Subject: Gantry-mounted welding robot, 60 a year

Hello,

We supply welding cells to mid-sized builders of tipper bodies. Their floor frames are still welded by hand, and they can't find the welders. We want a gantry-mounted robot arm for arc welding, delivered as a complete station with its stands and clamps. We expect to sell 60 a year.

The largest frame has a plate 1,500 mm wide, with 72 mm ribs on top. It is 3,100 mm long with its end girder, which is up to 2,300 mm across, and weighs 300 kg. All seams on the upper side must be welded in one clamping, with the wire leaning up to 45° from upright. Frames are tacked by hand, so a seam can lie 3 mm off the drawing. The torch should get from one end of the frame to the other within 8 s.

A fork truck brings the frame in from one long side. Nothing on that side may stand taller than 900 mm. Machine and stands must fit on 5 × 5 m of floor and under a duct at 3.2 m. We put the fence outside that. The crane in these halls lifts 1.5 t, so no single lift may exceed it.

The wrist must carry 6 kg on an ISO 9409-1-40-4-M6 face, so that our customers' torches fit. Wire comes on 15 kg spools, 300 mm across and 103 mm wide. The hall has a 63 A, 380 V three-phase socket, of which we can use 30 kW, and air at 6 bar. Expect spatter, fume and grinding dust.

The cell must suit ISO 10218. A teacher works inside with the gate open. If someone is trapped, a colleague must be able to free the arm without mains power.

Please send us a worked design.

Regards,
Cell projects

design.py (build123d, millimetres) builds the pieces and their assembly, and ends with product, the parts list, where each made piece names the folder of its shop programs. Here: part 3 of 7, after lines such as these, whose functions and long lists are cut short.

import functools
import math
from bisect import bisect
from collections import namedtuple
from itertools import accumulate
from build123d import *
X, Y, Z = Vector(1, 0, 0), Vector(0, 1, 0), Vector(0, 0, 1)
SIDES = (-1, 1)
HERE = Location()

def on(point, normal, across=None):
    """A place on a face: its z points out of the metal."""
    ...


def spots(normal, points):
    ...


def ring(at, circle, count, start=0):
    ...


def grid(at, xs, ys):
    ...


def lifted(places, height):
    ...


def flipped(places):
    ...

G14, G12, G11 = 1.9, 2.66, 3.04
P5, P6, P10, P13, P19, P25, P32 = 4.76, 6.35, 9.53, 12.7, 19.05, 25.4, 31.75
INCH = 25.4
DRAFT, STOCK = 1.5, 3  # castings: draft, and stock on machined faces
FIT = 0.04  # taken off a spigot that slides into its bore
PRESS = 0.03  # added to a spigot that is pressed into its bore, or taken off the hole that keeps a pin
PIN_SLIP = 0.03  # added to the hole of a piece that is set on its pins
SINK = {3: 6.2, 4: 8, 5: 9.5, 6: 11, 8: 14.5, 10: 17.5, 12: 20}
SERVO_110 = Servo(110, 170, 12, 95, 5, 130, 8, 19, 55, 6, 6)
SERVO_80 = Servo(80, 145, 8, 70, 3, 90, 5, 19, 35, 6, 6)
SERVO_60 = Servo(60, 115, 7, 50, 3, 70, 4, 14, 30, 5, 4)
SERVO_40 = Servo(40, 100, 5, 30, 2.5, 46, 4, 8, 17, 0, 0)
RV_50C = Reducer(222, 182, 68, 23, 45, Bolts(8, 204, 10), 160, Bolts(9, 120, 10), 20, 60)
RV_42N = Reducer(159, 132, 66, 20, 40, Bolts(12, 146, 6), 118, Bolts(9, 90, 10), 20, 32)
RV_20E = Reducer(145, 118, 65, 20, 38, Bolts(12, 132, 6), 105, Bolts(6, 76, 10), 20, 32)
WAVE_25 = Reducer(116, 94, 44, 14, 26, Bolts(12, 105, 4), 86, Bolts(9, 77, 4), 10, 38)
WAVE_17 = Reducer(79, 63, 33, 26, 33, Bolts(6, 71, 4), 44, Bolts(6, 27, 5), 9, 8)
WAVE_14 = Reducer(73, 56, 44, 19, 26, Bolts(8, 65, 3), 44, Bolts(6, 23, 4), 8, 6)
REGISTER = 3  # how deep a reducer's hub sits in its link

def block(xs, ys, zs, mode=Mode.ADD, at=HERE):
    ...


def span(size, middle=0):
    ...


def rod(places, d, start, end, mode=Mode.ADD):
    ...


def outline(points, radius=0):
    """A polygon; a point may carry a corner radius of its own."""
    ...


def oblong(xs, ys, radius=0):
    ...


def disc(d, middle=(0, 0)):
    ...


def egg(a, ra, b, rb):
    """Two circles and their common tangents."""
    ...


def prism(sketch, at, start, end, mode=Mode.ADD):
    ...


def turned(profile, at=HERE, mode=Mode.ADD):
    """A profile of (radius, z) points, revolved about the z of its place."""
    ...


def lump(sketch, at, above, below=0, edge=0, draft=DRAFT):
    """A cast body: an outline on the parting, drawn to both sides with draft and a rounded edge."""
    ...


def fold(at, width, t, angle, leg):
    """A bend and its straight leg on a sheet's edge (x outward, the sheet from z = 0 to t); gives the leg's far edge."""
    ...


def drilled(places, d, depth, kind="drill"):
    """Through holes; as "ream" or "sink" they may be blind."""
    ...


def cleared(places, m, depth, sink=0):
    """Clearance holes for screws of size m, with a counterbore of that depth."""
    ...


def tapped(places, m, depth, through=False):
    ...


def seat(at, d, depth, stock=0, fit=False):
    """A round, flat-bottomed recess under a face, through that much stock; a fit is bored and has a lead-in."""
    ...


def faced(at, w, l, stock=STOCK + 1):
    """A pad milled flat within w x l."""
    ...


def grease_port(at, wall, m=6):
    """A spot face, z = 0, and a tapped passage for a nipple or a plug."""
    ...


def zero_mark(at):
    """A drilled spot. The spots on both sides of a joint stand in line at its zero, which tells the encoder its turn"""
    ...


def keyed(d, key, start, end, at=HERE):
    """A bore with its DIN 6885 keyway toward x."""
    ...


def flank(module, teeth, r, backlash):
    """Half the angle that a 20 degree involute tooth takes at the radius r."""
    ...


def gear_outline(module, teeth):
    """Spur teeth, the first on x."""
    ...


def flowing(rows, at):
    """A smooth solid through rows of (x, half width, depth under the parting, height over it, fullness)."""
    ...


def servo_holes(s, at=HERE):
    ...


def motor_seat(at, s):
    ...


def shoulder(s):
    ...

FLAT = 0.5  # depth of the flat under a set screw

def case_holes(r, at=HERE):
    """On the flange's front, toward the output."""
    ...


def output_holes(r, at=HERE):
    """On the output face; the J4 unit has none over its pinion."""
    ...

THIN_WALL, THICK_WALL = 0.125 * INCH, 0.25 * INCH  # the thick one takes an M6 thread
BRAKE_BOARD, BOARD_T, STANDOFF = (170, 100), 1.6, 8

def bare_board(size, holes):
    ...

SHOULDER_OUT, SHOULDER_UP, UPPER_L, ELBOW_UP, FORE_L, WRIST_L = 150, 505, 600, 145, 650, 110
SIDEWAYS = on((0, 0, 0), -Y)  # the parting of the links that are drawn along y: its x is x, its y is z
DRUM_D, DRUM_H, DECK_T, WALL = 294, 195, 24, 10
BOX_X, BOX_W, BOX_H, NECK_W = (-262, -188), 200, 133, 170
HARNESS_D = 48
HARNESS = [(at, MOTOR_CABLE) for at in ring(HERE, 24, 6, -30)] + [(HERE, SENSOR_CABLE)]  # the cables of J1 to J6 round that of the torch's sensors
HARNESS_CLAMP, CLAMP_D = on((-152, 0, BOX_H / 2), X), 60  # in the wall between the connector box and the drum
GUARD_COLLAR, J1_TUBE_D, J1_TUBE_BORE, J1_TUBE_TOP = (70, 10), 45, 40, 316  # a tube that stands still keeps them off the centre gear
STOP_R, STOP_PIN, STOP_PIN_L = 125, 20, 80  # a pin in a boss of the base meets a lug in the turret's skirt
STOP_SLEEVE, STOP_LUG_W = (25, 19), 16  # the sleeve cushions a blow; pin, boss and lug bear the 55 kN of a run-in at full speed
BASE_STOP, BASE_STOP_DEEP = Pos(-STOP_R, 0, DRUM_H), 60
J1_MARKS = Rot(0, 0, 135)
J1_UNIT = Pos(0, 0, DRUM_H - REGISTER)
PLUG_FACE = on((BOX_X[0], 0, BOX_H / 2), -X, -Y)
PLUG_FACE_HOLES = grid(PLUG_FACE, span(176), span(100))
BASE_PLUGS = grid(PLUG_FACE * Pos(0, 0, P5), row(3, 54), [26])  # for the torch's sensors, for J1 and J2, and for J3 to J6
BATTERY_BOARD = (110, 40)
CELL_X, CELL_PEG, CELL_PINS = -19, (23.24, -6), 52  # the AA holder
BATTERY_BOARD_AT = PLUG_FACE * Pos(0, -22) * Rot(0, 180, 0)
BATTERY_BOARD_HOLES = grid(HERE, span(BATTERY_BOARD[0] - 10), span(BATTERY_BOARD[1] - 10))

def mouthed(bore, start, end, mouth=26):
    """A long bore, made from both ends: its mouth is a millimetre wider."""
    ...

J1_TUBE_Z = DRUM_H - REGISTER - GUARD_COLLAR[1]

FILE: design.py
def make_plug_plate():
    with BuildPart() as p:
        prism(oblong(span(BOX_W - 6), span(BOX_H - 10), 6), PLUG_FACE, 0, P5)
        rod(PLUG_FACE_HOLES, 6.6, 0, P5, Mode.SUBTRACT)
        tapped(BASE_PLUGS[:1], 25, P5, through=True)
        tapped(BASE_PLUGS[1:], 32, P5, through=True)
        tapped([BATTERY_BOARD_AT * at for at in BATTERY_BOARD_HOLES], 3, P5, through=True)
    return p.part


def make_harness_clamp():
    """A rubber bushing; from it to the turret's ports the cables are free to twist with J1."""
    with BuildPart() as p:
        turned([(0, -5), (CLAMP_D / 2 + 6, -5, 2), (CLAMP_D / 2 + 6, 0), (CLAMP_D / 2, 0), (CLAMP_D / 2, 14), (0, 14)])
        for at, d in HARNESS:
            rod(at, d, -5, 14, Mode.SUBTRACT)
    return p.part


def make_harness_guide():
    """A smooth bush under the base's deck keeps the twisting cables off the tube's edge"""
    bore, top = J1_TUBE_BORE / 2 - 1, J1_TUBE_Z - (DRUM_H - DECK_T) - 1
    with BuildPart() as p:
        turned([(bore, -6, 5), (CLAMP_D / 2 + 6, -6), (CLAMP_D / 2 + 6, 0), (CLAMP_D / 2, 0), (CLAMP_D / 2 - 0.5, top), (bore, top, 3)])
    return p.part


@functools.cache
def make_battery_board():
    with BuildPart() as p:
        add(bare_board(BATTERY_BOARD, BATTERY_BOARD_HOLES))
        rod([Pos(CELL_X + side * CELL_PEG[0], side * CELL_PEG[1]) for side in SIDES], 2.64, 0, BOARD_T, Mode.SUBTRACT)
    return p.part


# ================================================================ turret
SKIRT_D, SKIRT_WALL, SKIRT_Z, DISC_Z = 302, 11, DRUM_H + 3, 274
J1_SEAT = J1_UNIT.position.Z + RV_50C.back
J1_MODULE, J1_TEETH = 2, (20, 76)
J1_GEAR_Z = (274, 290)
J1_MOTOR = on((-J1_MODULE * sum(J1_TEETH) / 2, 0, 328), -Z, -X)
GEAR_ROOF, TUBE_SEAL = 298, (75, 8)
GEAR_BEARING, GEAR_BEARING_Z = (60, 78, 10), 294  # 6812, the centre gear's second bearing
GEAR_SEAT, GEAR_FLOAT = GEAR_BEARING[1] + 0.02, 1  # H7: the bearing is pressed onto the gear, and its outer ring slides into the turret and floats
GEAR_SHOULDER_D = 64  # the inner ring's stop on the gear
TUBE_SEAL_Z = GEAR_BEARING_Z + GEAR_BEARING[2] + GEAR_FLOAT  # past the gear's end, between turret and cable tube
STOP_LUG_X, STOP_LUG_Z = (RV_50C.outside / 2 + 5, SKIRT_D / 2), BASE_STOP.position.Z - BASE_STOP_DEEP + STOP_PIN_L + 3  # past the pin's end its root widens
PEDESTAL_X, PEDESTAL_W, PEDESTAL_Z = (-37, 165), 160, 385
TOWER_R, TOWER_NEAR, TOWER_FAR = 95, 62, 8
J2_UNIT = on((SHOULDER_OUT, -TOWER_NEAR - RV_42N.back, SHOULDER_UP), Y)
J2_MOTOR = on((SHOULDER_OUT, TOWER_FAR, SHOULDER_UP), -Y, -X)
SIDE_PAD = 152  # the pads for the cable guard and the spool
GUARD_FACE, SPOOL_FACE = on((0, -SIDE_PAD, 254), -Y), on((0, SIDE_PAD, 254), Y, -X)
SIDE_PAD_HOLES = grid(HERE, span(44), [0])
HOSE_PORT = on((15, -PEDESTAL_W / 2, 345), -Y)
HOSE_D = 34
SLEEVE_D, SLEEVE_BORE = 28, 25  # the braided sleeve round the five cables that go on to the elbow
# grease goes in at the nipples of J1 and J2 while their plugs are out
J2_PORT_R = 72  # a grease gun's coupler clears the motor by 9
J2_NIPPLE, J2_OUTLET = (on((SHOULDER_OUT, TOWER_FAR - 1, SHOULDER_UP + side * J2_PORT_R), Y) for side in (1, -1))
TURRET_NIPPLES = [on((J1_MOTOR.position.X, 60, 305), Y), J2_NIPPLE]
J1_CASE_HOLES = lifted(case_holes(RV_50C, J1_UNIT), RV_50C.front - RV_50C.back)
J1_OPEN_HOLES = [at for at in J1_CASE_HOLES if abs(at.position.Y) > PEDESTAL_W / 2]  # beside the pedestal they go through


@functools.cache
def turret_outside():
    r, front = SKIRT_D / 2, SHOULDER_OUT + TOWER_R
    motor_x, motor_z = J1_MOTOR.position.X, J1_MOTOR.position.Z
    tower = outline([(20, DISC_Z - 8), (front - 6, DISC_Z - 8), (front, SHOULDER_UP + TOWER_R, TOWER_R - 2), (SHOULDER_OUT - TOWER_R + 8, SHOULDER_UP + TOWER_R, TOWER_R - 6)])
    with BuildPart() as p:
        turned([(0, SKIRT_Z - STOCK - 5), (r, SKIRT_Z - STOCK + 1), (r, 226, 3), (r - 5, 230), (r - 5, DISC_Z - 2, 5), (94, DISC_Z + 1, 6), (92, 308, 8), (0, 312)])
        add(lump(oblong((motor_x - 62, -20), (DISC_Z - 22, motor_z + STOCK + 1), 8), SIDEWAYS, 62, 62, 6))
        add(lump(oblong(PEDESTAL_X, (DISC_Z - 12, PEDESTAL_Z), 10), SIDEWAYS, PEDESTAL_W / 2, PEDESTAL_W / 2, 7))
        add(lump(tower, SIDEWAYS, TOWER_NEAR + STOCK, TOWER_FAR + STOCK, 6))
        add(lump(oblong((100, front + 12), (DISC_Z - 16, DISC_Z + 6), 6), SIDEWAYS, 74, 24, 4))  # shelf under the tower
        add(lump(oblong(span(76), span(36, GUARD_FACE.position.Z), 10), SIDEWAYS, SIDE_PAD + STOCK, SIDE_PAD + STOCK, 2, 1))
    return p.part


@functools.cache
def turret_room():
    r, motor_z, tower = SKIRT_D / 2 - SKIRT_WALL, J1_MOTOR.position.Z, SIDEWAYS * Pos(SHOULDER_OUT, SHOULDER_UP)
    lug = [(STOP_LUG_W / 2, SKIRT_Z - 20), (STOP_LUG_W / 2, STOP_LUG_Z, 4), (STOP_LUG_W / 2 + 20, STOP_LUG_Z + 20)]
    with BuildPart() as p:
        turned([(0, SKIRT_Z - 12), (r, SKIRT_Z - 12), (r, STOP_LUG_Z), (r - 4, J1_SEAT - STOCK, 6), (RV_50C.body / 2 - STOCK, J1_SEAT - STOCK), (RV_50C.body / 2 - STOCK, 260), (82, 266), (82, GEAR_ROOF, 6),
                (50, GEAR_ROOF), (48, GEAR_BEARING_Z), (31, GEAR_BEARING_Z), (31, 325), (0, 325)])
        prism(outline(lug + [(-y, *rest) for y, *rest in lug[::-1]]), on((0, 0, 0), X), *STOP_LUG_X, Mode.SUBTRACT)
        rod(Pos(J1_MOTOR.position.X, 0), 60, 261, motor_z + 10)
        add(lump(oblong((PEDESTAL_X[0] + 9, PEDESTAL_X[1] - 9), (318, PEDESTAL_Z - 9), 8), SIDEWAYS, PEDESTAL_W / 2 - 9, PEDESTAL_W / 2 - 9, 6))
        add(lump(oblong((104, SHOULDER_OUT + TOWER_R - 16), (DISC_Z + 12, SHOULDER_UP - TOWER_R), 12), SIDEWAYS * Pos(0, 0, 27), 28, 28, 6))
        add(lump(oblong((102, PEDESTAL_X[1] - 11), (DISC_Z + 8, 340), 8), SIDEWAYS, PEDESTAL_W / 2 - 11, PEDESTAL_W / 2 - 11, 6))
        rod(HOSE_PORT, HOSE_D + 6, -20, 5)
        rod(HOSE_PORT * Pos(0, 0, -PEDESTAL_W), HOSE_D + 6, -5, 20)
        turned([(0, -TOWER_FAR - 5), (34, -TOWER_FAR - 5), (36, 12), (RV_42N.body / 2 - 4, 14), (RV_42N.body / 2 - STOCK, TOWER_NEAR + 5), (0, TOWER_NEAR + 5)], tower)
        prism(egg((0, -J2_PORT_R), 9, (0, J2_PORT_R), 9), tower, 13, 27)  # bays under the grease ports
    return p.part


def make_turret():
    with BuildPart() as p:
        add(turret_outside())
        add(turret_room(), mode=Mode.SUBTRACT)
        faced(on((0, 0, SKIRT_Z), -Z), SKIRT_D + 20, SKIRT_D + 20)
        seat(on((0, 0, J1_SEAT - STOCK), -Z), RV_50C.outside + 6, STOCK)
        seat(on((0, 0, J1_SEAT), -Z), RV_50C.body, RV_50C.length - RV_50C.back + 1, fit=True)
        seat(on((0, 0, GEAR_BEARING_Z), -Z), GEAR_SEAT, GEAR_BEARING[2] + GEAR_FLOAT, fit=True)
        seat(on((0, 0, TUBE_SEAL_Z), -Z), *TUBE_SEAL, fit=True)
        tapped([at for at in J1_CASE_HOLES if at not in J1_OPEN_HOLES], 10, 20)
        tapped(J1_OPEN_HOLES, 10, DISC_Z + 1 - J1_SEAT, through=True)
        pad = J1_MOTOR * Rot(180, 0, 0)
        faced(pad * Pos(11, 0), 134, 150, STOCK + 2)
        motor_seat(pad, SERVO_110)
        tapped(servo_holes(SERVO_110, pad), 8, 16)
        near = SIDEWAYS * Pos(SHOULDER_OUT, SHOULDER_UP, TOWER_NEAR)
        faced(near, 2 * TOWER_R + 50, 2 * TOWER_R + 20)
        seat(near, RV_42N.body, RV_42N.length - RV_42N.back + 1, fit=True)
        tapped(lifted(case_holes(RV_42N, J2_UNIT), RV_42N.front - RV_42N.back), 6, 13)
        far = J2_MOTOR * Rot(180, 0, 0)
        faced(far, 2 * TOWER_R + 50, 2 * TOWER_R + 20)
        motor_seat(far, SERVO_110)
        tapped(servo_holes(SERVO_110, far), 8, 14)
        for face in (GUARD_FACE, SPOOL_FACE):
            faced(face, 100, 50)
            tapped([face * at for at in SIDE_PAD_HOLES], 8, 14)
        for at, wall in zip([*TURRET_NIPPLES, J2_OUTLET], (34, 22, 22)):
            grease_port(at, wall)
        zero_mark(J1_MARKS * on((SKIRT_D / 2, 0, SKIRT_Z + 8), X))
        zero_mark(on((SHOULDER_OUT + TOWER_R - 3, 12 - TOWER_NEAR, SHOULDER_UP), X))
    return p.part


def make_centre_gear():
    """The hollow input of the J1 reducer: it runs in a bearing in the reducer and one in the turret."""
    z = J1_UNIT.position.Z
    with BuildPart() as p:
        rod(HERE, RV_50C.input, 4, J1_GEAR_Z[1] - z)
        rod(HERE, GEAR_SHOULDER_D, J1_GEAR_Z[1] - z, GEAR_BEARING_Z - z)
        rod(HERE, GEAR_BEARING[0] + 0.01, GEAR_BEARING_Z - z, GEAR_BEARING_Z + GEAR_BEARING[2] - z)
        rod(HERE, RV_50C.input + 8, 16, 24)
        prism(gear_outline(J1_MODULE, J1_TEETH[1]), Rot(0, 0, 180 / J1_TEETH[1]), J1_GEAR_Z[0] - z, J1_GEAR_Z[1] - z)
        rod(HERE, HARNESS_D, 0, 200, Mode.SUBTRACT)
    return p.part


Pinion = namedtuple("Pinion", "module teeth width hub servo")
J1_PINION = Pinion(J1_MODULE, J1_TEETH[0], 19, 32, SERVO_110)


def motor_pinion(g):
    """In its motor's coordinates: clamped between the shaft's shoulder and a washer."""
    s = g.servo
    with BuildPart() as p:
        rod(HERE, g.hub, shoulder(s), s.reach + 1)
        prism(gear_outline(g.module, g.teeth), HERE, s.reach + 1 - g.width, s.reach + 1)
        keyed(s.shaft, s.key, 0, s.reach + 1)
    return p.part


def make_j1_pinion():
    return motor_pinion(J1_PINION)


@functools.cache
def make_input_gear(s, length):
    with BuildPart() as p:
        rod(HERE, RV_42N.input - 0.9, shoulder(s), length)
        keyed(s.shaft, s.key, 0, s.reach + 1)
        cleared([Pos(0, 0, length)], s.end, length, length - s.reach - INPUT_GRIP)
    return p.part


INPUT_GRIP = 18
J2_INPUT, J3_INPUT = 90, 113
GUARD = [(46, 312), (12, 236), (-205, 236), (-205, 312), (-112, 322), (-56, 392)]
GUARD_RETURN = 80
POST_D, POST_Z = 1.25 * INCH, (145, 300)
SPOOL_D, SPOOL_T = 326, 120
SPOOL = on((25, SIDE_PAD + P10 + 14, 318), Y, -X)
SPOOL_HOLES = ring(SPOOL * Pos(0, 0, -14), 80, 3, 90)


def make_cable_guard():
    with BuildPart() as p:
        prism(outline([(*c, 0 if c[0] == GUARD[2][0] else 6) for c in GUARD]), SIDEWAYS, SIDE_PAD, SIDE_PAD + P5)
        fold(on((GUARD[2][0], -SIDE_PAD - P5, (GUARD[2][1] + GUARD[3][1]) / 2), Y, -X), GUARD[3][1] - GUARD[2][1], P5, 90, GUARD_RETURN)
        rod([GUARD_FACE * at for at in SIDE_PAD_HOLES], 9, 0, P5, Mode.SUBTRACT)
    return p.part


def make_hose_post():
    with BuildPart() as p:
        rod(HERE, POST_D, *POST_Z)
        rod(HERE, POST_D - 2 * THIN_WALL, *POST_Z, Mode.SUBTRACT)
    return p.part


def make_spool_plate():
    with BuildPart() as p:
        prism(egg((0, 0), 62, (SPOOL.position.X, SPOOL_FACE.position.Z - SPOOL.position.Z + 12), 44), SPOOL, -14 - P10, -14)
        rod([SPOOL_FACE * at for at in SIDE_PAD_HOLES], 10, 0, P10, Mode.SUBTRACT)
        tapped(SPOOL_HOLES, 8, P10, through=True)
    return p.part


def make_spool_case():
    """A closed case with a braked hub; its 3 mm wall leaves 7 mm round an ISO 544 S300 spool, 300 x 103."""
    r, t = SPOOL_D / 2, SPOOL_T
    with BuildPart() as p:
        turned([(0, 0), (r - 3, 0, 14), (r - 2, t / 2 - 5), (r + 2, t / 2 - 5), (r + 2, t / 2 + 5), (r - 2, t / 2 + 5), (r - 3, t, 14), (50, t), (46, t + 8), (0, t + 8)])
        holes = [SPOOL.inverse() * at for at in SPOOL_HOLES]
        rod(holes, 22, 0, 20)
        cleared(lifted(holes, 20), 8, 20)
        rod(holes, 16, 20, t + 30, Mode.SUBTRACT)
    return p.part


# ================================================================ upper arm
UPPER_PART = 127  # its parting, out from the middle plane
UPPER_AT = on((0, -UPPER_PART, 0), -Y, Z)  # x along the link, z outward
UPPER_ROWS = [(-10, 74, 22, 4, 5), (40, 80, 23, 12, 5), (90, 66, 24, 36, 6), (150, 54, 23, 60, 6), (220, 49, 22, 66, 6),
              (330, 47, 20, 66, 6), (440, 49, 16, 66, 6), (500, 56, 8, 60, 6), (560, 66, 4, 40, 5), (610, 62, 4, 24, 5)]
UPPER_ROOM = [(165, 44, 15, 54, 4), (220, 42, 15, 59, 5), (330, 40, 13, 59, 5), (445, 41, 8, 58, 4)]
HUB_T, HUB_RIM, HUB_SINK = 22, 10, 10
ELBOW_NEAR, ELBOW_FAR = 87, 8
J3_UNIT = on((0, -ELBOW_NEAR - RV_20E.back, 0), Y)
# each hub: its place along the link, radius, the reducer's face (outward of the parting), its reducer, and where its scoop ends
Hub = namedtuple("Hub", "along radius face unit scoop")
HUBS = [Hub(0, 90, -J2_UNIT.position.Y - UPPER_PART, RV_42N, 125), Hub(UPPER_L, 76, -J3_UNIT.position.Y - UPPER_PART, RV_20E, 482)]
TUNNEL_OUT = 39


@functools.cache
def upper_arm_outside():
    with BuildPart() as p:
        add(flowing(UPPER_ROWS, UPPER_AT))
        for h in HUBS:
            add(lump(disc(2 * h.radius, (h.along, 0)), UPPER_AT, h.face + HUB_T + HUB_RIM, REGISTER + STOCK - h.face, 5))
    return p.part


def scoop(h, height):
    """The hollow over a hub, in which the hose runs."""
    return lump(egg((h.along, 0), h.radius - 16, (h.scoop, 0), 24), UPPER_AT * Pos(0, 0, h.face + HUB_T), height, draft=-3)


@functools.cache
def upper_arm_room():
    with BuildPart() as p:
        add(flowing(UPPER_ROOM, UPPER_AT))
        rod(UPPER_AT * on((0, 0, TUNNEL_OUT), X), HOSE_D + 2, HUBS[0].scoop, HUBS[1].scoop)
        for h in HUBS:
            add(scoop(h, 72 - h.face - HUB_T))
    return p.part


def hub_holes(h):
    return lifted(output_holes(h.unit, on((0, -UPPER_PART - h.face, h.along), Y)), HUB_T)


def make_upper_arm():
    with BuildPart() as p:
        add(upper_arm_outside())
        add(upper_arm_room(), mode=Mode.SUBTRACT)
        for h in HUBS:
            inside = on((0, -UPPER_PART - h.face + REGISTER, h.along), Y)
            seat(inside * Pos(0, 0, STOCK), 2 * h.radius + 4, STOCK)
            seat(inside, h.unit.hub, REGISTER, fit=True)
            cleared(flipped(lifted(hub_holes(h), -HUB_T)), 10, HUB_T)
            drilled(hub_holes(h), SINK[10], HUB_SINK, "sink")
        for h, side in zip(HUBS, (1, -1)):
            zero_mark(on((side * (h.radius - 0.5), -UPPER_PART - h.face - 6, h.along), X * side))
    return p.part


# ================================================================ elbow
ELBOW_R, BARREL_X, BARREL_R, BELLY_R, BARREL_WALL = 80, (2, 127), 70, 56, 15
J4_MODULE, J4_TEETH = 1.25, (24, 48)
J4_OFFSET = J4_MODULE * sum(J4_TEETH) / 2
J3_MOTOR = on((0, ELBOW_FAR, 0), -Y, -X)
BARREL = on((0, 0, ELBOW_UP), X, -Z)  # z along the forearm, x toward the J4 motor
J4_MOTOR = BARREL * Pos(J4_OFFSET, 0, BARREL_X[1])
GEAR_CASE, GEAR_CASE_T = BARREL * Pos(0, 0, BARREL_X[1]), 45
J4_UNIT = BARREL * Pos(0, 0, BARREL_X[1] + GEAR_CASE_T - REGISTER)

J4_PINION = Pinion(J4_MODULE, J4_TEETH[0], 14, 24, SERVO_60)
J4_WHEEL_Z, J4_BORE, J4_HOLLOW = (-23, -11), 28, 29  # the wheel's bore takes the seal; the hollow is the reducer's own
J4_WHEEL_HOLES = flipped(ring(Pos(0, 0, J4_WHEEL_Z[1] - 2), 33.5, 4, 45))
BARREL_HOLES = [Pos(x, side * y) for x, y in ((-55, 31), (0, 63), (76, 37)) for side in SIDES]
BARREL_PINS, BARREL_PIN, BARREL_PIN_L = [Pos(-32, 54), Pos(58, -47)], 6, 16  # a round and a diamond pin
J4_TUBE_D, J4_TUBE_BORE, J4_TUBE_SEAT, GEAR_FLOOR, J4_SEAL_T = 22, 19, 24, 12, 4  # a tube that stands still takes the wrist's two cables through the wave generator
J4_NIPPLE, J4_OUTLET = on((J4_OFFSET + BELLY_R - 1, 0, 24), X), on((3 - BARREL_R, 12, 24), -X)
COVER_EDGE, BELLY_WALL = 62, 6  # beyond the cover's edge a cast wall closes the barrel
ELBOW_PORT = on((52, -BARREL_R - 4, ELBOW_UP), -Y)
COVER_PORT, COVER_PORT_D = BARREL * Pos(-5, 30), 25  # for the leads of the J3 motor and the torch
ELBOW_NIPPLE, ELBOW_PLUG = on((3 - ELBOW_R, -35, 0), -X), on((-51, ELBOW_FAR - 1, 15), Y)
FEEDER_FACE = on((0, ELBOW_FAR, 0), Y, -X)
FEEDER_PLATE_HOLES = grid(FEEDER_FACE, (-38, 0, 38), [-58])


def barrel_outline(inset=0):
    return egg((0, 0), BARREL_R - inset, (J4_OFFSET, 0), BELLY_R - inset)


@functools.cache
def elbow_outside():
    web = outline([(BARREL_X[0] + 6, -40, 8), (52, -56, 20), (BARREL_X[1] - 3, 62, 15), (BARREL_X[1] - 3, 135, 8), (BARREL_X[0] + 6, 135, 8)])
    with BuildPart() as p:
        prism(barrel_outline(), BARREL, BARREL_X[0] - 2 * STOCK, BARREL_X[1] + 2 * STOCK)
        add(lump(oblong((BARREL_X[0] - STOCK - 0.5, BARREL_X[1] + STOCK + 0.5), (0, 2 * ELBOW_UP)), SIDEWAYS, BARREL_R + 5, BARREL_R + 5, draft=1.2), mode=Mode.INTERSECT)
        add(lump(disc(2 * ELBOW_R), SIDEWAYS, ELBOW_NEAR + STOCK, ELBOW_FAR + STOCK, 4))
        add(lump(web, SIDEWAYS, 60, 6, 10))
        add(lump(disc(58, (ELBOW_PORT.position.X, ELBOW_UP)), SIDEWAYS, BARREL_R + 4, 0, 4))
    return p.part


@functools.cache
def elbow_room():
    with BuildPart() as p:
        turned([(0, 12), (66, 12, 8), (66, 60, 8), (0, 60)], SIDEWAYS)
        block(span(200), span(200), (46, 100), Mode.SUBTRACT)  # the wall to the barrel
        add(lump(outline([(40, -20), (56, -22), (98, 40), (40, 40)], 6), SIDEWAYS * Pos(0, 0, 30), 18, 18, 4))
        prism(barrel_outline(BARREL_WALL - 1), BARREL, BARREL_X[0] + BELLY_WALL, BARREL_X[1] + STOCK + 1)
        prism(barrel_outline(BARREL_WALL - 1) & oblong((-BARREL_R, COVER_EDGE - 8), span(2 * BARREL_R)), BARREL, BARREL_X[0] - STOCK - 1, BARREL_X[0] + BELLY_WALL)
        turned([(0, -ELBOW_FAR - 5), (22, -ELBOW_FAR - 5), (23, 13), (44, 16), (45, 56), (RV_20E.body / 2 - STOCK, 58), (RV_20E.body / 2 - STOCK, ELBOW_NEAR + 5), (0, ELBOW_NEAR + 5)], SIDEWAYS)
        rod(ELBOW_PORT, HOSE_D + 2, -30, 2)
    return p.part


def make_elbow():
    with BuildPart() as p:
        add(elbow_outside())
        add(elbow_room(), mode=Mode.SUBTRACT)
        near = SIDEWAYS * Pos(0, 0, ELBOW_NEAR)
        faced(near, 2 * ELBOW_R + 20, 2 * ELBOW_R + 20)
        seat(near, RV_20E.body, RV_20E.length - RV_20E.back + 1, fit=True)
        tapped(lifted(case_holes(RV_20E, J3_UNIT), RV_20E.front - RV_20E.back), 6, 14)
        faced(FEEDER_FACE * Pos(0, -24), 2 * ELBOW_R + 20, 132)
        motor_seat(FEEDER_FACE, SERVO_80)
        tapped(servo_holes(SERVO_80, FEEDER_FACE), 5, 12)
        tapped(FEEDER_PLATE_HOLES, 6, 14)
        front, rear = BARREL * Pos(0, 0, BARREL_X[1]), BARREL * Pos(0, 0, BARREL_X[0]) * Rot(180, 0, 0)
        faced(front * Pos(15, 0), 192, 160)
        faced(rear * Pos(-6, 0), 140, 160)
        tapped([front * at for at in BARREL_HOLES], 5, 13)
        drilled([front * at for at in BARREL_PINS], BARREL_PIN - PRESS, BARREL_PIN_L / 2, "ream")
        tapped([rear * at for at in BARREL_HOLES[:4]], 5, 10)
        grease_port(ELBOW_NIPPLE, 14)
        grease_port(ELBOW_PLUG, 20)
        zero_mark(on((2 - ELBOW_R, 9 - ELBOW_NEAR, 0), -X))
    return p.part


def make_elbow_cover():
    with BuildPart() as p:
        prism(barrel_outline(1), BARREL, BARREL_X[0] - G11, BARREL_X[0])
        block((COVER_EDGE, 120), span(200), (-20, 20), Mode.SUBTRACT, BARREL)
        rod([BARREL * at for at in BARREL_HOLES[:4]], 5.5, BARREL_X[0] - G11, BARREL_X[0], Mode.SUBTRACT)
        rod(COVER_PORT, COVER_PORT_D, BARREL_X[0] - G11, BARREL_X[0], Mode.SUBTRACT)
    return p.part


def make_gear_case():
    """The grease room of the J4 gears, between the elbow and the J4 reducer: z = 0 is its rear face."""
    top, under = Pos(0, 0, GEAR_CASE_T), Rot(180, 0, 0)
    with BuildPart() as p:
        prism(barrel_outline(), HERE, 0, GEAR_CASE_T)
        seat(top, WAVE_25.hub, REGISTER, fit=True)
        seat(top * Pos(0, 0, -REGISTER), 66, GEAR_CASE_T - REGISTER - GEAR_FLOOR)
        seat(under, J4_TUBE_SEAT, GEAR_FLOOR, fit=True)
        cleared(lifted(BARREL_HOLES, GEAR_CASE_T), 5, GEAR_CASE_T, 10)
        motor = under * Pos(J4_OFFSET, 0)
        motor_seat(motor, SERVO_60)
        seat(motor * Pos(0, 0, -SERVO_60.lip - 1), 36, 34)
        tapped(servo_holes(SERVO_60, motor), 4, 10)
        cleared(output_holes(WAVE_25), 4, GEAR_CASE_T - REGISTER, 5)
        drilled(flipped(BARREL_PINS), BARREL_PIN + PIN_SLIP, BARREL_PIN_L / 2 + 2, "ream")
        for at in (J4_NIPPLE, J4_OUTLET):
            grease_port(at, 39)
        zero_mark(on((-BARREL_R, 0, GEAR_CASE_T - 5), -X))
    return p.part


J4_TUBE_END = GEAR_CASE_T - REGISTER + WAVE_25.length + 3
J4_TUBE_OUT = [(14, -2), (14, 0), (J4_TUBE_SEAT / 2 + PRESS, 0), (J4_TUBE_SEAT / 2 + PRESS, GEAR_FLOOR), (J4_TUBE_D / 2, GEAR_FLOOR), (J4_TUBE_D / 2, J4_TUBE_END)]
J4_TUBE_IN = mouthed(J4_TUBE_BORE, -2, J4_TUBE_END, GEAR_FLOOR)


def make_j4_cable_tube():
    """The seal in the J4 wheel runs on it."""
    with BuildPart() as p:
        lathed(J4_TUBE_OUT, J4_TUBE_IN)
    return p.part


def make_j4_input():
    """The hollow wave generator shaft."""
    with BuildPart() as p:
        rod(HERE, WAVE_25.input, J4_WHEEL_Z[1] - 2, WAVE_25.length)
        rod(HERE, WAVE_25.input + 8, 16, 24)
        rod(HERE, J4_HOLLOW, -20, WAVE_25.length, Mode.SUBTRACT)
        tapped(J4_WHEEL_HOLES, 3, 8)
    return p.part


def make_j4_wheel():
    with BuildPart() as p:
        prism(gear_outline(J4_MODULE, J4_TEETH[1]), HERE, *J4_WHEEL_Z)
        rod(HERE, J4_BORE, *J4_WHEEL_Z, Mode.SUBTRACT)
        rod(HERE, WAVE_25.input + FIT, J4_WHEEL_Z[1] - 2, J4_WHEEL_Z[1], Mode.SUBTRACT)
        cleared(lifted(J4_WHEEL_HOLES, 10), 3, 10)
    return p.part


def make_j4_pinion():
    return motor_pinion(J4_PINION)


FEEDER = FEEDER_FACE * Pos(-56, -190, P6) * Rot(0, 0, -16)  # x to the rear, y toward the elbow
FEEDER_HOLES = grid(HERE, (-25, 45), span(152))
WIRE_OUT = FEEDER * on((-125, 0, 40), -X)
# The sensors' lead is a spiral cord behind the forearm: it gives the 0.5 m more that J4 to J6 take at their ends, and draws it back
SPIRAL, SPIRAL_D, SPIRAL_TURNS, SPIRAL_PITCH = on((80, 112, 194), X, -Z), 40, 7, 10


def make_feeder_plate():
    plate = outline([(-55, -44), (55, -44), (45, -120), (-15, -294), (-162, -252), (-160, -195), (-128, -160), (-98, -97)], 8)
    with BuildPart() as p:
        prism(plate, FEEDER_FACE, 0, P6)
        cleared(lifted(FEEDER_PLATE_HOLES, P6), 6, P6)
        cleared([FEEDER * at for at in FEEDER_HOLES], 6, P6)
    return p.part


def make_wire_feeder():
    """Four-roll drive with its gear motor and gas valve."""
    with BuildPart() as p:
        prism(oblong((-42, 62), span(168), 6), HERE, 0, 4)
        prism(oblong((-42, 62), span(134), 10), HERE, 4, 75)
        prism(oblong((-125, -36), span(40), 6), HERE, 14, 66)
        rod(Pos(10, -20), 62, 75, 150)  # motor
        rod(grid(HERE, (-100, -66), [0]), 30, 6, 14)  # drive rolls
        rod(on((-72, -20, 40), -Y), 14, 0, 80)  # pressure lever
        rod(FEEDER.inverse() * WIRE_OUT, 22, -16, 0, Mode.SUBTRACT)
        cleared(lifted(FEEDER_HOLES, 4), 6, 4)
    return p.part


def make_torch_plug():
    """Euro central connector."""
    with BuildPart() as p:
        turned([(0, -14), (11, -14), (11, 0), (25, 0), (25, 28), (21, 30), (22, 95), (16, 150), (0, 150)])
    return p.part


# ================================================================ forearm
FORE_ROOT = J4_UNIT.position.X + WAVE_25.back - FORE_L
FORE_SIDE, FORK_GAP, FORK_R, FORK_ROOT, FORK_SEAT = 53, 82, 48, -86, 48
FORE_ROWS = [(FORE_ROOT + 15, 54, 54, 54, 2), (-405, 46, 47, 47, 2.3), (-365, 41, 50, 50, 3.5), (-320, 40, 58, 58, 8), (-150, 44, 58, 58, 10), (0, 46, 58, 58, 10)]
FORE_ROOM = [(FORE_ROOT + 22, 40, 40, 40, 2), (-400, 38, 39, 39, 2.3), (-360, 34, 42, 42, 3), (-315, 33, 45, 45, 5), (-200, 35, 45, 45, 5), (FORK_ROOT - 8, 37, 45, 45, 5)]
WINDOW_X, WINDOW_H = (-226, -120), 44
NECK_RIB_X, NECK_RIB_Z, NECK_RIB_T = (FORE_ROOT + 12, -340), span(40), 10
PULLEY_D, PULLEY_Y, BELT_W = 27.9, (59, 71), 9  # HTD 3M, 30 teeth
BELT_SPAN = {-1: 150, 1: 195}  # to the J5 motor on the near side, and to the J6 motor on the far side
WRIST_MOTORS = {side: on((-BELT_SPAN[side], side * FORE_SIDE, 0), Y * side, Z) for side in SIDES}
WRIST_PLATE_HOLES = grid(HERE, span(55), span(24))
FORE_FACES = {side: on((0, side * FORE_SIDE, 0), Y * side) for side in SIDES}
SIDE_COVER_HOLES = grid(HERE, [-64], span(60)) + grid(HERE, [-262], span(48))
COVER_H, COVER_WALL, COVER_END, COVER_R = 24, 4, -292, (45, 36)
COVER_PART = Pos(0, 0, -2)
J5_UNIT = on((0, -FORK_SEAT + WAVE_17.front, 0), -Y)
CAP_HOLES = ring(on((0, FORK_SEAT, 0), Y), WAVE_17.case.circle, WAVE_17.case.count)


@functools.cache
def forearm_outside():
    r = WAVE_25.outside / 2
    with BuildPart() as p:
        add(flowing(FORE_ROWS, SIDEWAYS))
        add(lump(disc(2 * FORK_R), SIDEWAYS, FORE_SIDE + 5.5, FORE_SIDE + 5.5, 3, 1))
        turned([(0, -STOCK - 2), (r, -STOCK + 1), (r, 20, 4), (0, 32)], on((FORE_ROOT, 0, 0), X))
        for z in NECK_RIB_Z:
            add(lump(oblong(NECK_RIB_X, span(NECK_RIB_T, z), 4.5), SIDEWAYS, FORE_SIDE - 1, FORE_SIDE - 1, 2))
    return p.part


@functools.cache
def forearm_room():
    with BuildPart() as p:
        add(flowing(FORE_ROOM, SIDEWAYS))
        rod(on((FORE_ROOT, 0, 0), X), 74, -10, 26)
        prism(oblong(WINDOW_X, span(WINDOW_H), 8), SIDEWAYS, -FORE_SIDE - 8, FORE_SIDE + 8)
        prism(oblong((FORK_ROOT, 70), span(FORK_GAP), 10), HERE, -60, 60)
        rod(SIDEWAYS, WAVE_17.body - 2 * STOCK, -FORE_SIDE - 8, FORE_SIDE + 8)
    return p.part


def make_forearm():
    with BuildPart() as p:
        add(forearm_outside())
        add(forearm_room(), mode=Mode.SUBTRACT)
        root = on((FORE_ROOT, 0, 0), -X)
        faced(root, 140, 140, STOCK + 3)
        seat(root, WAVE_25.body, WAVE_25.length - WAVE_25.back + 1, fit=True)
        tapped(ring(root, WAVE_25.case.circle, WAVE_25.case.count), 4, 10)
        for side, face in FORE_FACES.items():
            faced(face * Pos(-160, 0), 440, 120, 7)
            seat(face, WAVE_17.outside + 1, FORE_SIDE - FORK_SEAT)
            fork = face * Pos(0, 0, FORK_SEAT - FORE_SIDE)
            seat(fork, WAVE_17.body, FORK_SEAT - FORK_GAP / 2, fit=True)
            tapped(ring(fork, WAVE_17.case.circle, WAVE_17.case.count), 4, FORK_SEAT - FORK_GAP / 2, through=True)
            tapped([face * at for at in SIDE_COVER_HOLES], 4, 13, through=True)
            tapped([WRIST_MOTORS[side] * at for at in WRIST_PLATE_HOLES], 4, 13, through=True)
        zero_mark(Pos(FORE_ROOT + 8, 0, WAVE_25.outside / 2))
        zero_mark(Pos(0, -FORK_GAP / 2 - 4, FORK_R - 1))
    return p.part


def cover_outline(inset=0):
    return egg((0, 0), COVER_R[0] - inset, (COVER_END, 0), COVER_R[1] - inset)


@functools.cache
def side_cover_outside():
    with BuildPart() as p:
        add(lump(cover_outline(-0.3), COVER_PART, COVER_H + 2, edge=7, draft=8))
        add(lump(disc(58), Pos(0, 0, COVER_H - 3), 5, edge=1.5, draft=20))
    return p.part


@functools.cache
def side_cover_room():
    with BuildPart() as p:
        add(lump(cover_outline(COVER_WALL - 0.3), COVER_PART, COVER_H + 2 - COVER_WALL, edge=3, draft=8))
        for x, y, _ in (at.position for at in SIDE_COVER_HOLES):
            add(lump(egg((x, y), 7.5, (x, 1.5 * y), 9), Pos(0, 0, COVER_H), 0, COVER_H + 4), mode=Mode.SUBTRACT)  # screw bosses
    return p.part


@functools.cache
def make_side_cover():
    with BuildPart() as p:
        add(side_cover_outside())
        add(side_cover_room(), mode=Mode.SUBTRACT)
        faced(on((COVER_END / 2, 0, 0), -Z), 400, 110, 3)
        cleared(lifted(SIDE_COVER_HOLES, COVER_H), 4, COVER_H, 5)
    return p.part


@functools.cache
def make_wrist_motor_plate():
    """Its slots tension the belt."""
    with BuildPart() as p:
        prism(oblong(span(65), span(42), 3), HERE, 0, P5)
        rod(HERE, SERVO_40.pilot + 0.3, 0, P5, Mode.SUBTRACT)
        for at in WRIST_PLATE_HOLES:
            prism(egg((0, -1.5), 2.5, (0, 1.5), 2.5), at, 0, P5, Mode.SUBTRACT)
        tapped(servo_holes(SERVO_40, Pos(0, 0, P5)), 4, P5, through=True)
    return p.part


def pulley_screw(bore):
    return on((bore / 2 - FLAT + 6, 0, (PULLEY_Y[1] - PULLEY_Y[0]) / 2), X)


@functools.cache
def make_pulley():
    wide = PULLEY_Y[1] - PULLEY_Y[0]
    with BuildPart() as p:
        rod(HERE, PULLEY_D, 0, wide)
        rod(ring(HERE, PULLEY_D - 0.4, 30), 1.9, 0, wide, Mode.SUBTRACT)
        for z in (0, wide - 1):
            rod(HERE, PULLEY_D + 4, z, z + 1)
        rod(HERE, 8.02, 0, wide, Mode.SUBTRACT)
        rod(on((0, 0, wide / 2), X), 4, 0, PULLEY_D, Mode.SUBTRACT)
    return p.part


def make_belt(reach):
    with BuildPart() as p:
        prism(egg((0, 0), PULLEY_D / 2 + 1.2, (-reach, 0), PULLEY_D / 2 + 1.2), HERE, *span(BELT_W))
        prism(egg((0, 0), PULLEY_D / 2, (-reach, 0), PULLEY_D / 2), HERE, *span(BELT_W), Mode.SUBTRACT)
    return p.part


@functools.cache
def make_wave_input(r, end, journal=None):
    """The wave generator on its shaft, with a flat for a set screw."""
    with BuildPart() as p:
        rod(HERE, r.input - 0.02, 13, end)
        rod(HERE, r.input + 8, 16, 24)
        if journal:
            rod(HERE, r.input + 0.006, *journal)
        block((r.input / 2 - FLAT, r.input), span(r.input), (end - 11, end), Mode.SUBTRACT)
    return p.part


# ================================================================ wrist
WRIST_R, WRIST_SIDE, SNOUT_R, SNOUT_X = 40, 38.5, 38, 68
J6_UNIT = on((SNOUT_X + WAVE_14.back, 0, 0), -X)
MITRE_TEETH, MITRE_BACK = 20, 20  # module 1
TRUNNION_SEAT, CAVITY_D, CAVITY_FLOOR = 24, 42, -17
CROSSWAYS = on((0, 0, 0), Y, Z)  # z along the J5 axis, toward the far side
TRUNNION_HOLES = ring(CROSSWAYS * Pos(0, 0, TRUNNION_SEAT), 50, 4, 45)
BIG_BEARING, BIG_BEARING_Y = (25, 37, 7), 43  # 6805
SMALL_BEARING, SMALL_BEARING_Y = (8, 16, 5), (MITRE_BACK, 46)  # 688
SMALL_SEAT = SMALL_BEARING[1] - 0.014  # N7
BIG_SEAT, BIG_FLOAT = BIG_BEARING[1] + 0.02, 1  # G7: the J5 reducer sets the wrist's place, and this bearing's outer ring floats
MITRE_BEARING, CARRIER_D, CARRIER_COLLAR = (6, 19, 6), 26, (34, 3)  # a 626 right behind the J6 mitre gear
SHAFT_SEAL, SHAFT_SEAL_Y = (14, 4), 26  # keeps the gears' grease from the J6 belt
FORK_SEAL, FORK_SEAL_Y = (28, 4), 38  # in the bearing cap, against fume and grit
WRIST_NIPPLE, WRIST_PLUG = (on((0, 0, side * (WRIST_R - 1)), Z * side) for side in SIDES)  # grease passes across the mitre gears
J6_BACK = J6_UNIT.position.X - WAVE_14.length
NOSE_X = (SNOUT_X + WAVE_14.back - WAVE_14.front, 100)


@functools.cache
def wrist_outside():
    with BuildPart() as p:
        rim = [(WRIST_R, WRIST_SIDE + 1.5), (WRIST_R - 9, WRIST_SIDE + STOCK), (0, WRIST_SIDE + STOCK)]
        turned([(r, -z) for r, z in rim[::-1]] + rim, CROSSWAYS)
        turned([(0, 0), (30, 0), (SNOUT_R - 2, 38), (SNOUT_R, 50), (SNOUT_R, SNOUT_X + 1.5), (SNOUT_R - 12, SNOUT_X + STOCK), (0, SNOUT_X + STOCK)], on((0, 0, 0), X))
    return p.part


@functools.cache
def wrist_room():
    """Cored where it is bored afterwards."""
    end = WRIST_SIDE + STOCK
    with BuildPart() as p:
        turned([(0, CAVITY_FLOOR + STOCK), (17, CAVITY_FLOOR + STOCK, 3), (18, TRUNNION_SEAT + STOCK), (26, TRUNNION_SEAT + STOCK, 3), (27, end), (0, end)], CROSSWAYS)
        turned([(0, -28), (29, -28, 3), (30, -end), (0, -end)], CROSSWAYS)
        turned([(0, 0), (10, 0), (10, 52), (24, 52, 3), (25, SNOUT_X + STOCK), (0, SNOUT_X + STOCK)], on((0, 0, 0), X))
    return p.part


def make_wrist_housing():
    near, far, front = on((0, -WRIST_SIDE, 0), -Y), on((0, WRIST_SIDE, 0), Y), on((SNOUT_X, 0, 0), X)
    hub = J5_UNIT.position.Y
    with BuildPart() as p:
        add(wrist_outside())
        add(wrist_room(), mode=Mode.SUBTRACT)
        for face in (near, far, front):
            faced(face, 100, 100, 5)
        seat(near, WAVE_17.body + 3, WRIST_SIDE + hub - REGISTER)
        seat(on((0, hub - REGISTER, 0), -Y), WAVE_17.hub, REGISTER, fit=True)
        seat(far, 60, WRIST_SIDE - TRUNNION_SEAT)
        seat(on((0, TRUNNION_SEAT, 0), Y), CAVITY_D, TRUNNION_SEAT - CAVITY_FLOOR, fit=True)
        cleared(flipped(output_holes(WAVE_17, J5_UNIT)), WAVE_17.output.size, CAVITY_FLOOR - hub)
        tapped(TRUNNION_HOLES, 3, 8)
        deep = WAVE_14.length - WAVE_14.back + 1
        seat(front, WAVE_14.body, deep, fit=True)
        seat(front * Pos(0, 0, -deep), *CARRIER_COLLAR)
        seat(front * Pos(0, 0, -deep - CARRIER_COLLAR[1]), CARRIER_D, SNOUT_X - deep - CARRIER_COLLAR[1] - 14, fit=True)
        tapped(lifted(case_holes(WAVE_14, J6_UNIT), WAVE_14.front - WAVE_14.back), 3, 8)
        for at in (WRIST_NIPPLE, WRIST_PLUG):
            grease_port(at, WRIST_R - CAVITY_D / 2)
        zero_mark(Pos(0, 4 - WRIST_SIDE, WRIST_R))
    return p.part


TRUNNION_END = SMALL_BEARING_Y[1] + SMALL_BEARING[2]
TRUNNION_OUT = [((CAVITY_D - FIT) / 2, MITRE_BACK), ((CAVITY_D - FIT) / 2, TRUNNION_SEAT), (29, TRUNNION_SEAT), (29, TRUNNION_SEAT + 5), (FORK_SEAL[0] / 2, TRUNNION_SEAT + 5),
                (FORK_SEAL[0] / 2, BIG_BEARING_Y - 0.5), (FORK_SEAL[0] / 2 - 0.5, BIG_BEARING_Y), (BIG_BEARING[0] / 2 + 0.005, BIG_BEARING_Y), (BIG_BEARING[0] / 2 + 0.005, TRUNNION_END)]
TRUNNION_IN = [(SMALL_SEAT / 2, MITRE_BACK), (SMALL_SEAT / 2, MITRE_BACK + SMALL_BEARING[2]), (SHAFT_SEAL[0] / 2, MITRE_BACK + SMALL_BEARING[2]), (SHAFT_SEAL[0] / 2, SHAFT_SEAL_Y + SHAFT_SEAL[1]),
               (6, SHAFT_SEAL_Y + SHAFT_SEAL[1]), (6, SMALL_BEARING_Y[1] - 1), (7, SMALL_BEARING_Y[1] - 1), (7, SMALL_BEARING_Y[1]), (SMALL_SEAT / 2, SMALL_BEARING_Y[1]), (SMALL_SEAT / 2, TRUNNION_END)]


def lathed(outside, inside=()):
    """A turned piece from its outer and inner (radius, z) points; the corners of both ends are chamfered."""
    inside = list(inside) or [(0, outside[0][1]), (0, outside[-1][1])]
    turned(chamfered(outside, -1) + (chamfered(inside, 1) if any(r for r, _ in inside) else inside)[::-1])


def chamfered(points, way, size=0.4):
    (r0, z0), (r1, z1) = points[0], points[-1]
    first = [(r0 + way * size, z0), (r0, z0 + size)] if r0 else [points[0]]
    last = [(r1, z1 - size), (r1 + way * size, z1)] if r1 else [points[-1]]
    return first + list(points[1:-1]) + last


def make_trunnion():
    with BuildPart() as p:
        lathed(TRUNNION_OUT, TRUNNION_IN)
        cleared([CROSSWAYS.inverse() * at for at in lifted(TRUNNION_HOLES, 5)], 3, 5)
    return p.part


CAP_T = 7
CAP_OUT = [(22, FORK_SEAL_Y), (22, BIG_BEARING_Y - 1), ((WAVE_17.body - FIT) / 2 - 0.5, BIG_BEARING_Y - 1), ((WAVE_17.body - FIT) / 2, BIG_BEARING_Y - 0.5),
           ((WAVE_17.body - FIT) / 2, FORK_SEAT), (WAVE_17.outside / 2, FORK_SEAT), (WAVE_17.outside / 2, FORK_SEAT + CAP_T)]
CAP_IN = [(BIG_SEAT / 2, FORK_SEAL_Y), (BIG_SEAT / 2, BIG_BEARING_Y + BIG_BEARING[2] + BIG_FLOAT), (17, BIG_BEARING_Y + BIG_BEARING[2] + BIG_FLOAT), (17, FORK_SEAT + CAP_T)]


def make_bearing_cap():
    with BuildPart() as p:
        lathed(CAP_OUT, CAP_IN)
        cleared([CROSSWAYS.inverse() * at for at in lifted(CAP_HOLES, CAP_T)], 4, CAP_T)
    return p.part


MITRE_HUB, MITRE_SCREW_Z = 16, 16
MITRE_END, JOURNAL = MITRE_BACK - 1, SMALL_BEARING[0] + 0.006  # a collar takes the gear's thrust to the bearing; k6
CROSS_SHAFT_OUT = [(3, 9), (3, MITRE_END), (5, MITRE_END), (5, MITRE_BACK), (JOURNAL / 2, MITRE_BACK), (JOURNAL / 2, PULLEY_Y[1])]
CROSS_SHAFT_FLATS = [(3, MITRE_SCREW_Z), (4, sum(PULLEY_Y) / 2)]


def make_cross_shaft():
    with BuildPart() as p:
        lathed(CROSS_SHAFT_OUT)
        for r, z in CROSS_SHAFT_FLATS:
            block((r - FLAT, r + 1), span(10), span(4.763, z), Mode.SUBTRACT)
    return p.part


CARRIER_STEP, CARRIER_SEAT = J6_BACK - 1 - CARRIER_COLLAR[1] + 0.3, MITRE_BEARING[1] - 0.014
CARRIER_OUT = [((CARRIER_D - FIT / 2) / 2, MITRE_BACK), ((CARRIER_D - FIT / 2) / 2, CARRIER_STEP), (CARRIER_COLLAR[0] / 2 - 0.5, CARRIER_STEP), (CARRIER_COLLAR[0] / 2 - 0.5, J6_BACK)]
CARRIER_IN = [(CARRIER_SEAT / 2, MITRE_BACK), (CARRIER_SEAT / 2, MITRE_BACK + MITRE_BEARING[2]), (8, MITRE_BACK + MITRE_BEARING[2]), (8, J6_BACK)]
J6_JOURNAL = tuple(J6_UNIT.position.X - MITRE_BACK - x for x in (MITRE_BEARING[2], 0))


def make_bearing_carrier():
    """Takes the mitre gear's side load to the housing, and its thrust to the back of the J6 reducer."""
    with BuildPart() as p:
        lathed(CARRIER_OUT, CARRIER_IN)
    return p.part


def mitre_screw():
    return on((3 - FLAT + 5, 0, MITRE_SCREW_Z), X)


@functools.cache
def make_mitre_gear():
    """Its cone's apex is the origin."""
    r, cone = MITRE_TEETH / 2, MITRE_TEETH / math.sqrt(2)
    points = []
    for k in range(MITRE_TEETH):
        for side, heights in ((-1, (-1.25, -0.6, 0, 0.5, 1)), (1, (1, 0.5, 0, -0.6, -1.25))):
            for h in heights:
                angle = 2 * math.pi * k / MITRE_TEETH + side * math.sqrt(2) * flank(1, 2 * cone, cone + h, 0.1)
                out = math.tan(math.pi / 4 + math.atan(h / cone))
                points.append((out * math.cos(angle), out * math.sin(angle)))
    with BuildPart() as p:
        loft([Pos(0, 0, z) * outline([(x * z, y * z) for x, y in points]) for z in (6, r + 2)], ruled=True)
        turned([(0, 8), (6, 8), (7.6, 6.4), (r + 0.8, r - 0.8), (r - 1.5, r + 1.5), (0, r + 1.5)], mode=Mode.INTERSECT)
        turned([(0, r + 1), (MITRE_HUB / 2, r + 1), (MITRE_HUB / 2, MITRE_END), (0, MITRE_END)])
        rod(HERE, 6.02, 0, MITRE_BACK, Mode.SUBTRACT)
        rod(on((0, 0, MITRE_SCREW_Z), X), 3, 0, MITRE_HUB, Mode.SUBTRACT)
    return p.part


NOSE_OUT = [(WAVE_14.outside / 2 + 1, NOSE_X[0]), (WAVE_14.outside / 2 + 1, NOSE_X[0] + 9), (32, NOSE_X[0] + 13), (32, NOSE_X[1])]
NOSE_IN = [(WAVE_14.body / 2 + 0.05, NOSE_X[0]), (WAVE_14.body / 2 + 0.05, NOSE_X[1] - 8), (25.4, NOSE_X[1] - 8), (25.4, NOSE_X[1])]
NOSE_GRIP = 5
J6_MARKS = Rot(0, 0, 180 / WAVE_14.case.count)


def make_wrist_nose():
    with BuildPart() as p:
        lathed(NOSE_OUT, NOSE_IN)
        cleared(ring(Pos(0, 0, NOSE_X[1]), WAVE_14.case.circle, WAVE_14.case.count), 3, NOSE_X[1] - NOSE_X[0], NOSE_X[1] - NOSE_X[0] - NOSE_GRIP)
        zero_mark(J6_MARKS * on((NOSE_OUT[-1][0], 0, NOSE_X[1] - 4), X))
    return p.part


# ================================================================ tool flange (ISO 9409-1-40-4-M6) and torch
FLANGE_T = WRIST_L - J6_UNIT.position.X
FLANGE_OUT = [(25, -FLANGE_T - 2), (25, 0)]
FLANGE_IN = [(WAVE_14.hub / 2, -FLANGE_T - 2), (WAVE_14.hub / 2, -FLANGE_T), (3, -FLANGE_T), (3, -10), (12.5, -10), (12.5, 0)]
FLANGE_HOLES, FLANGE_PIN = ring(HERE, 40, 4, 45), Pos(20, 0)
FLANGE_SCREWS = ring(Pos(0, 0, -10), WAVE_14.output.circle, WAVE_14.output.count, 30)
ADAPTER_T, SENSOR_L, SENSOR_D = 16, 58, 72
ADAPTER_OUT = [(12.5 - FIT / 2, -5), (12.5 - FIT / 2, 0), (34, 0), (34, ADAPTER_T)]
ADAPTER_IN = [(8, -5), (8, ADAPTER_T)]
SENSOR_HOLES = ring(Pos(0, 0, ADAPTER_T), 59, 4, 0)
HOLDER_T, TONGUE_Z = 38, (112, 150)
TORCH_OUT, TORCH_D, CLAMP_Z = 48, 24, (232, 258)
HOLDER = [(-17, TONGUE_Z[0] + 2), (17, TONGUE_Z[0] + 2), (17, 150, 20), (30, CLAMP_Z[0], 7), (TORCH_OUT + 30, CLAMP_Z[0], 3), (TORCH_OUT + 30, CLAMP_Z[1], 3), (-6, CLAMP_Z[1], 5), (-6, 215, 20), (-17, 150, 20)]
HOLDER_HOLES = spots(-Y, [(0, -HOLDER_T / 2, z) for z in (123, 141)])
CLAMP_SCREW = on((TORCH_OUT + 22, -HOLDER_T / 2, sum(CLAMP_Z) / 2), -Y)
FINDER_HOLES = spots(Y, [(8, HOLDER_T / 2, z) for z in (228, 248)])
SLIT = 4.763
NECK_Z, NECK_BEND, NECK_L = 300, 22, 118


def make_tool_flange():
    with BuildPart() as p:
        lathed(FLANGE_OUT, FLANGE_IN)
        for at in lifted(FLANGE_SCREWS, 10):
            seat(at, SINK[WAVE_14.output.size], 10)
        cleared(FLANGE_SCREWS, WAVE_14.output.size, FLANGE_T - 10)
        tapped(FLANGE_HOLES, 6, 10)
        drilled([FLANGE_PIN], 6, 7, "ream")
        zero_mark(J6_MARKS * on((FLANGE_OUT[0][0], 0, -6), X))
    return p.part


def make_torch_adapter():
    with BuildPart() as p:
        lathed(ADAPTER_OUT, ADAPTER_IN)
        cleared(lifted(FLANGE_HOLES, ADAPTER_T), 6, ADAPTER_T, 7)
        drilled(lifted([FLANGE_PIN], ADAPTER_T), 6.1, ADAPTER_T)
        tapped(SENSOR_HOLES, 5, ADAPTER_T, through=True)
    return p.part


def make_collision_sensor():
    top, r = ADAPTER_T + SENSOR_L, SENSOR_D / 2
    with BuildPart() as p:
        turned([(0, ADAPTER_T), (r, ADAPTER_T, 1), (r, top - 18), (r - 1.5, top - 17), (r, top - 16), (r, top, 3), (17, top), (17, top + 14), (24, top + 16), (24, TONGUE_Z[0], 5), (0, TONGUE_Z[0])])
        block(span(30), (HOLDER_T / 2 - 12, HOLDER_T / 2), (TONGUE_Z[0] - 5, TONGUE_Z[1]))
        rod(on((-r, 0, 36), -X), 16, -4, 14)  # socket
        cleared(lifted(SENSOR_HOLES, SENSOR_L), 5, SENSOR_L, SENSOR_L - 20)
        tapped(lifted(HOLDER_HOLES, 12 - HOLDER_T), 6, 12, through=True)
    return p.part


def make_torch_holder():
    with BuildPart() as p:
        prism(outline(HOLDER), SIDEWAYS, *span(HOLDER_T))
        faced(on((0, HOLDER_T / 2 - 12, TONGUE_Z[1] - 28), Y), 70, 60, 12)
        cleared(HOLDER_HOLES, 6, HOLDER_T - 12, 6)
        seat(Pos(TORCH_OUT, 0, CLAMP_Z[1]), TORCH_D, CLAMP_Z[1] - CLAMP_Z[0], fit=True)
        cleared([CLAMP_SCREW], 6, HOLDER_T / 2, 6)
        tapped(flipped(lifted([CLAMP_SCREW], -HOLDER_T)), 6, HOLDER_T / 2, through=True)
        tapped(FINDER_HOLES, 5, 12)
        block((TORCH_OUT, TORCH_OUT + 31), span(SLIT), CLAMP_Z, Mode.SUBTRACT)
    return p.part


def make_torch_body():
    """The cable's end and the neck's socket; it leans away from the collision sensor."""
    with BuildPart() as p:
        rod(HERE, TORCH_D, CLAMP_Z[0] - 6, CLAMP_Z[1] + 22)
        turned([(0, -125), (13, -125), (17, -100), (17, -22), (14, -14), (14, 0), (0, 0)], Pos(0, 0, CLAMP_Z[0] - 4) * Rot(0, -7, 0))
        rod(HERE, 16, CLAMP_Z[1] + 2, CLAMP_Z[1] + 22, Mode.SUBTRACT)
    return p.part


def make_swan_neck():
    """Neck, gas nozzle, contact tip and the wire's stick-out."""
    knee = Pos(0, 0, NECK_Z) * Rot(0, -NECK_BEND, 0)
    with BuildPart() as p:
        with BuildLine() as path:
            FilletPolyline((0, 0, CLAMP_Z[1] + 4), (0, 0, NECK_Z), (knee * Pos(0, 0, 50)).position, radius=80)
        sweep(Pos(0, 0, CLAMP_Z[1] + 4) * disc(16), path.line)
        turned([(0, 45), (11, 45), (11, NECK_L - 36), (8.5, NECK_L - 14), (7, NECK_L - 14), (7, NECK_L - 40), (3, NECK_L - 40), (3, NECK_L - 15), (0.6, NECK_L - 14), (0.6, NECK_L), (0, NECK_L)], knee)
    return p.part
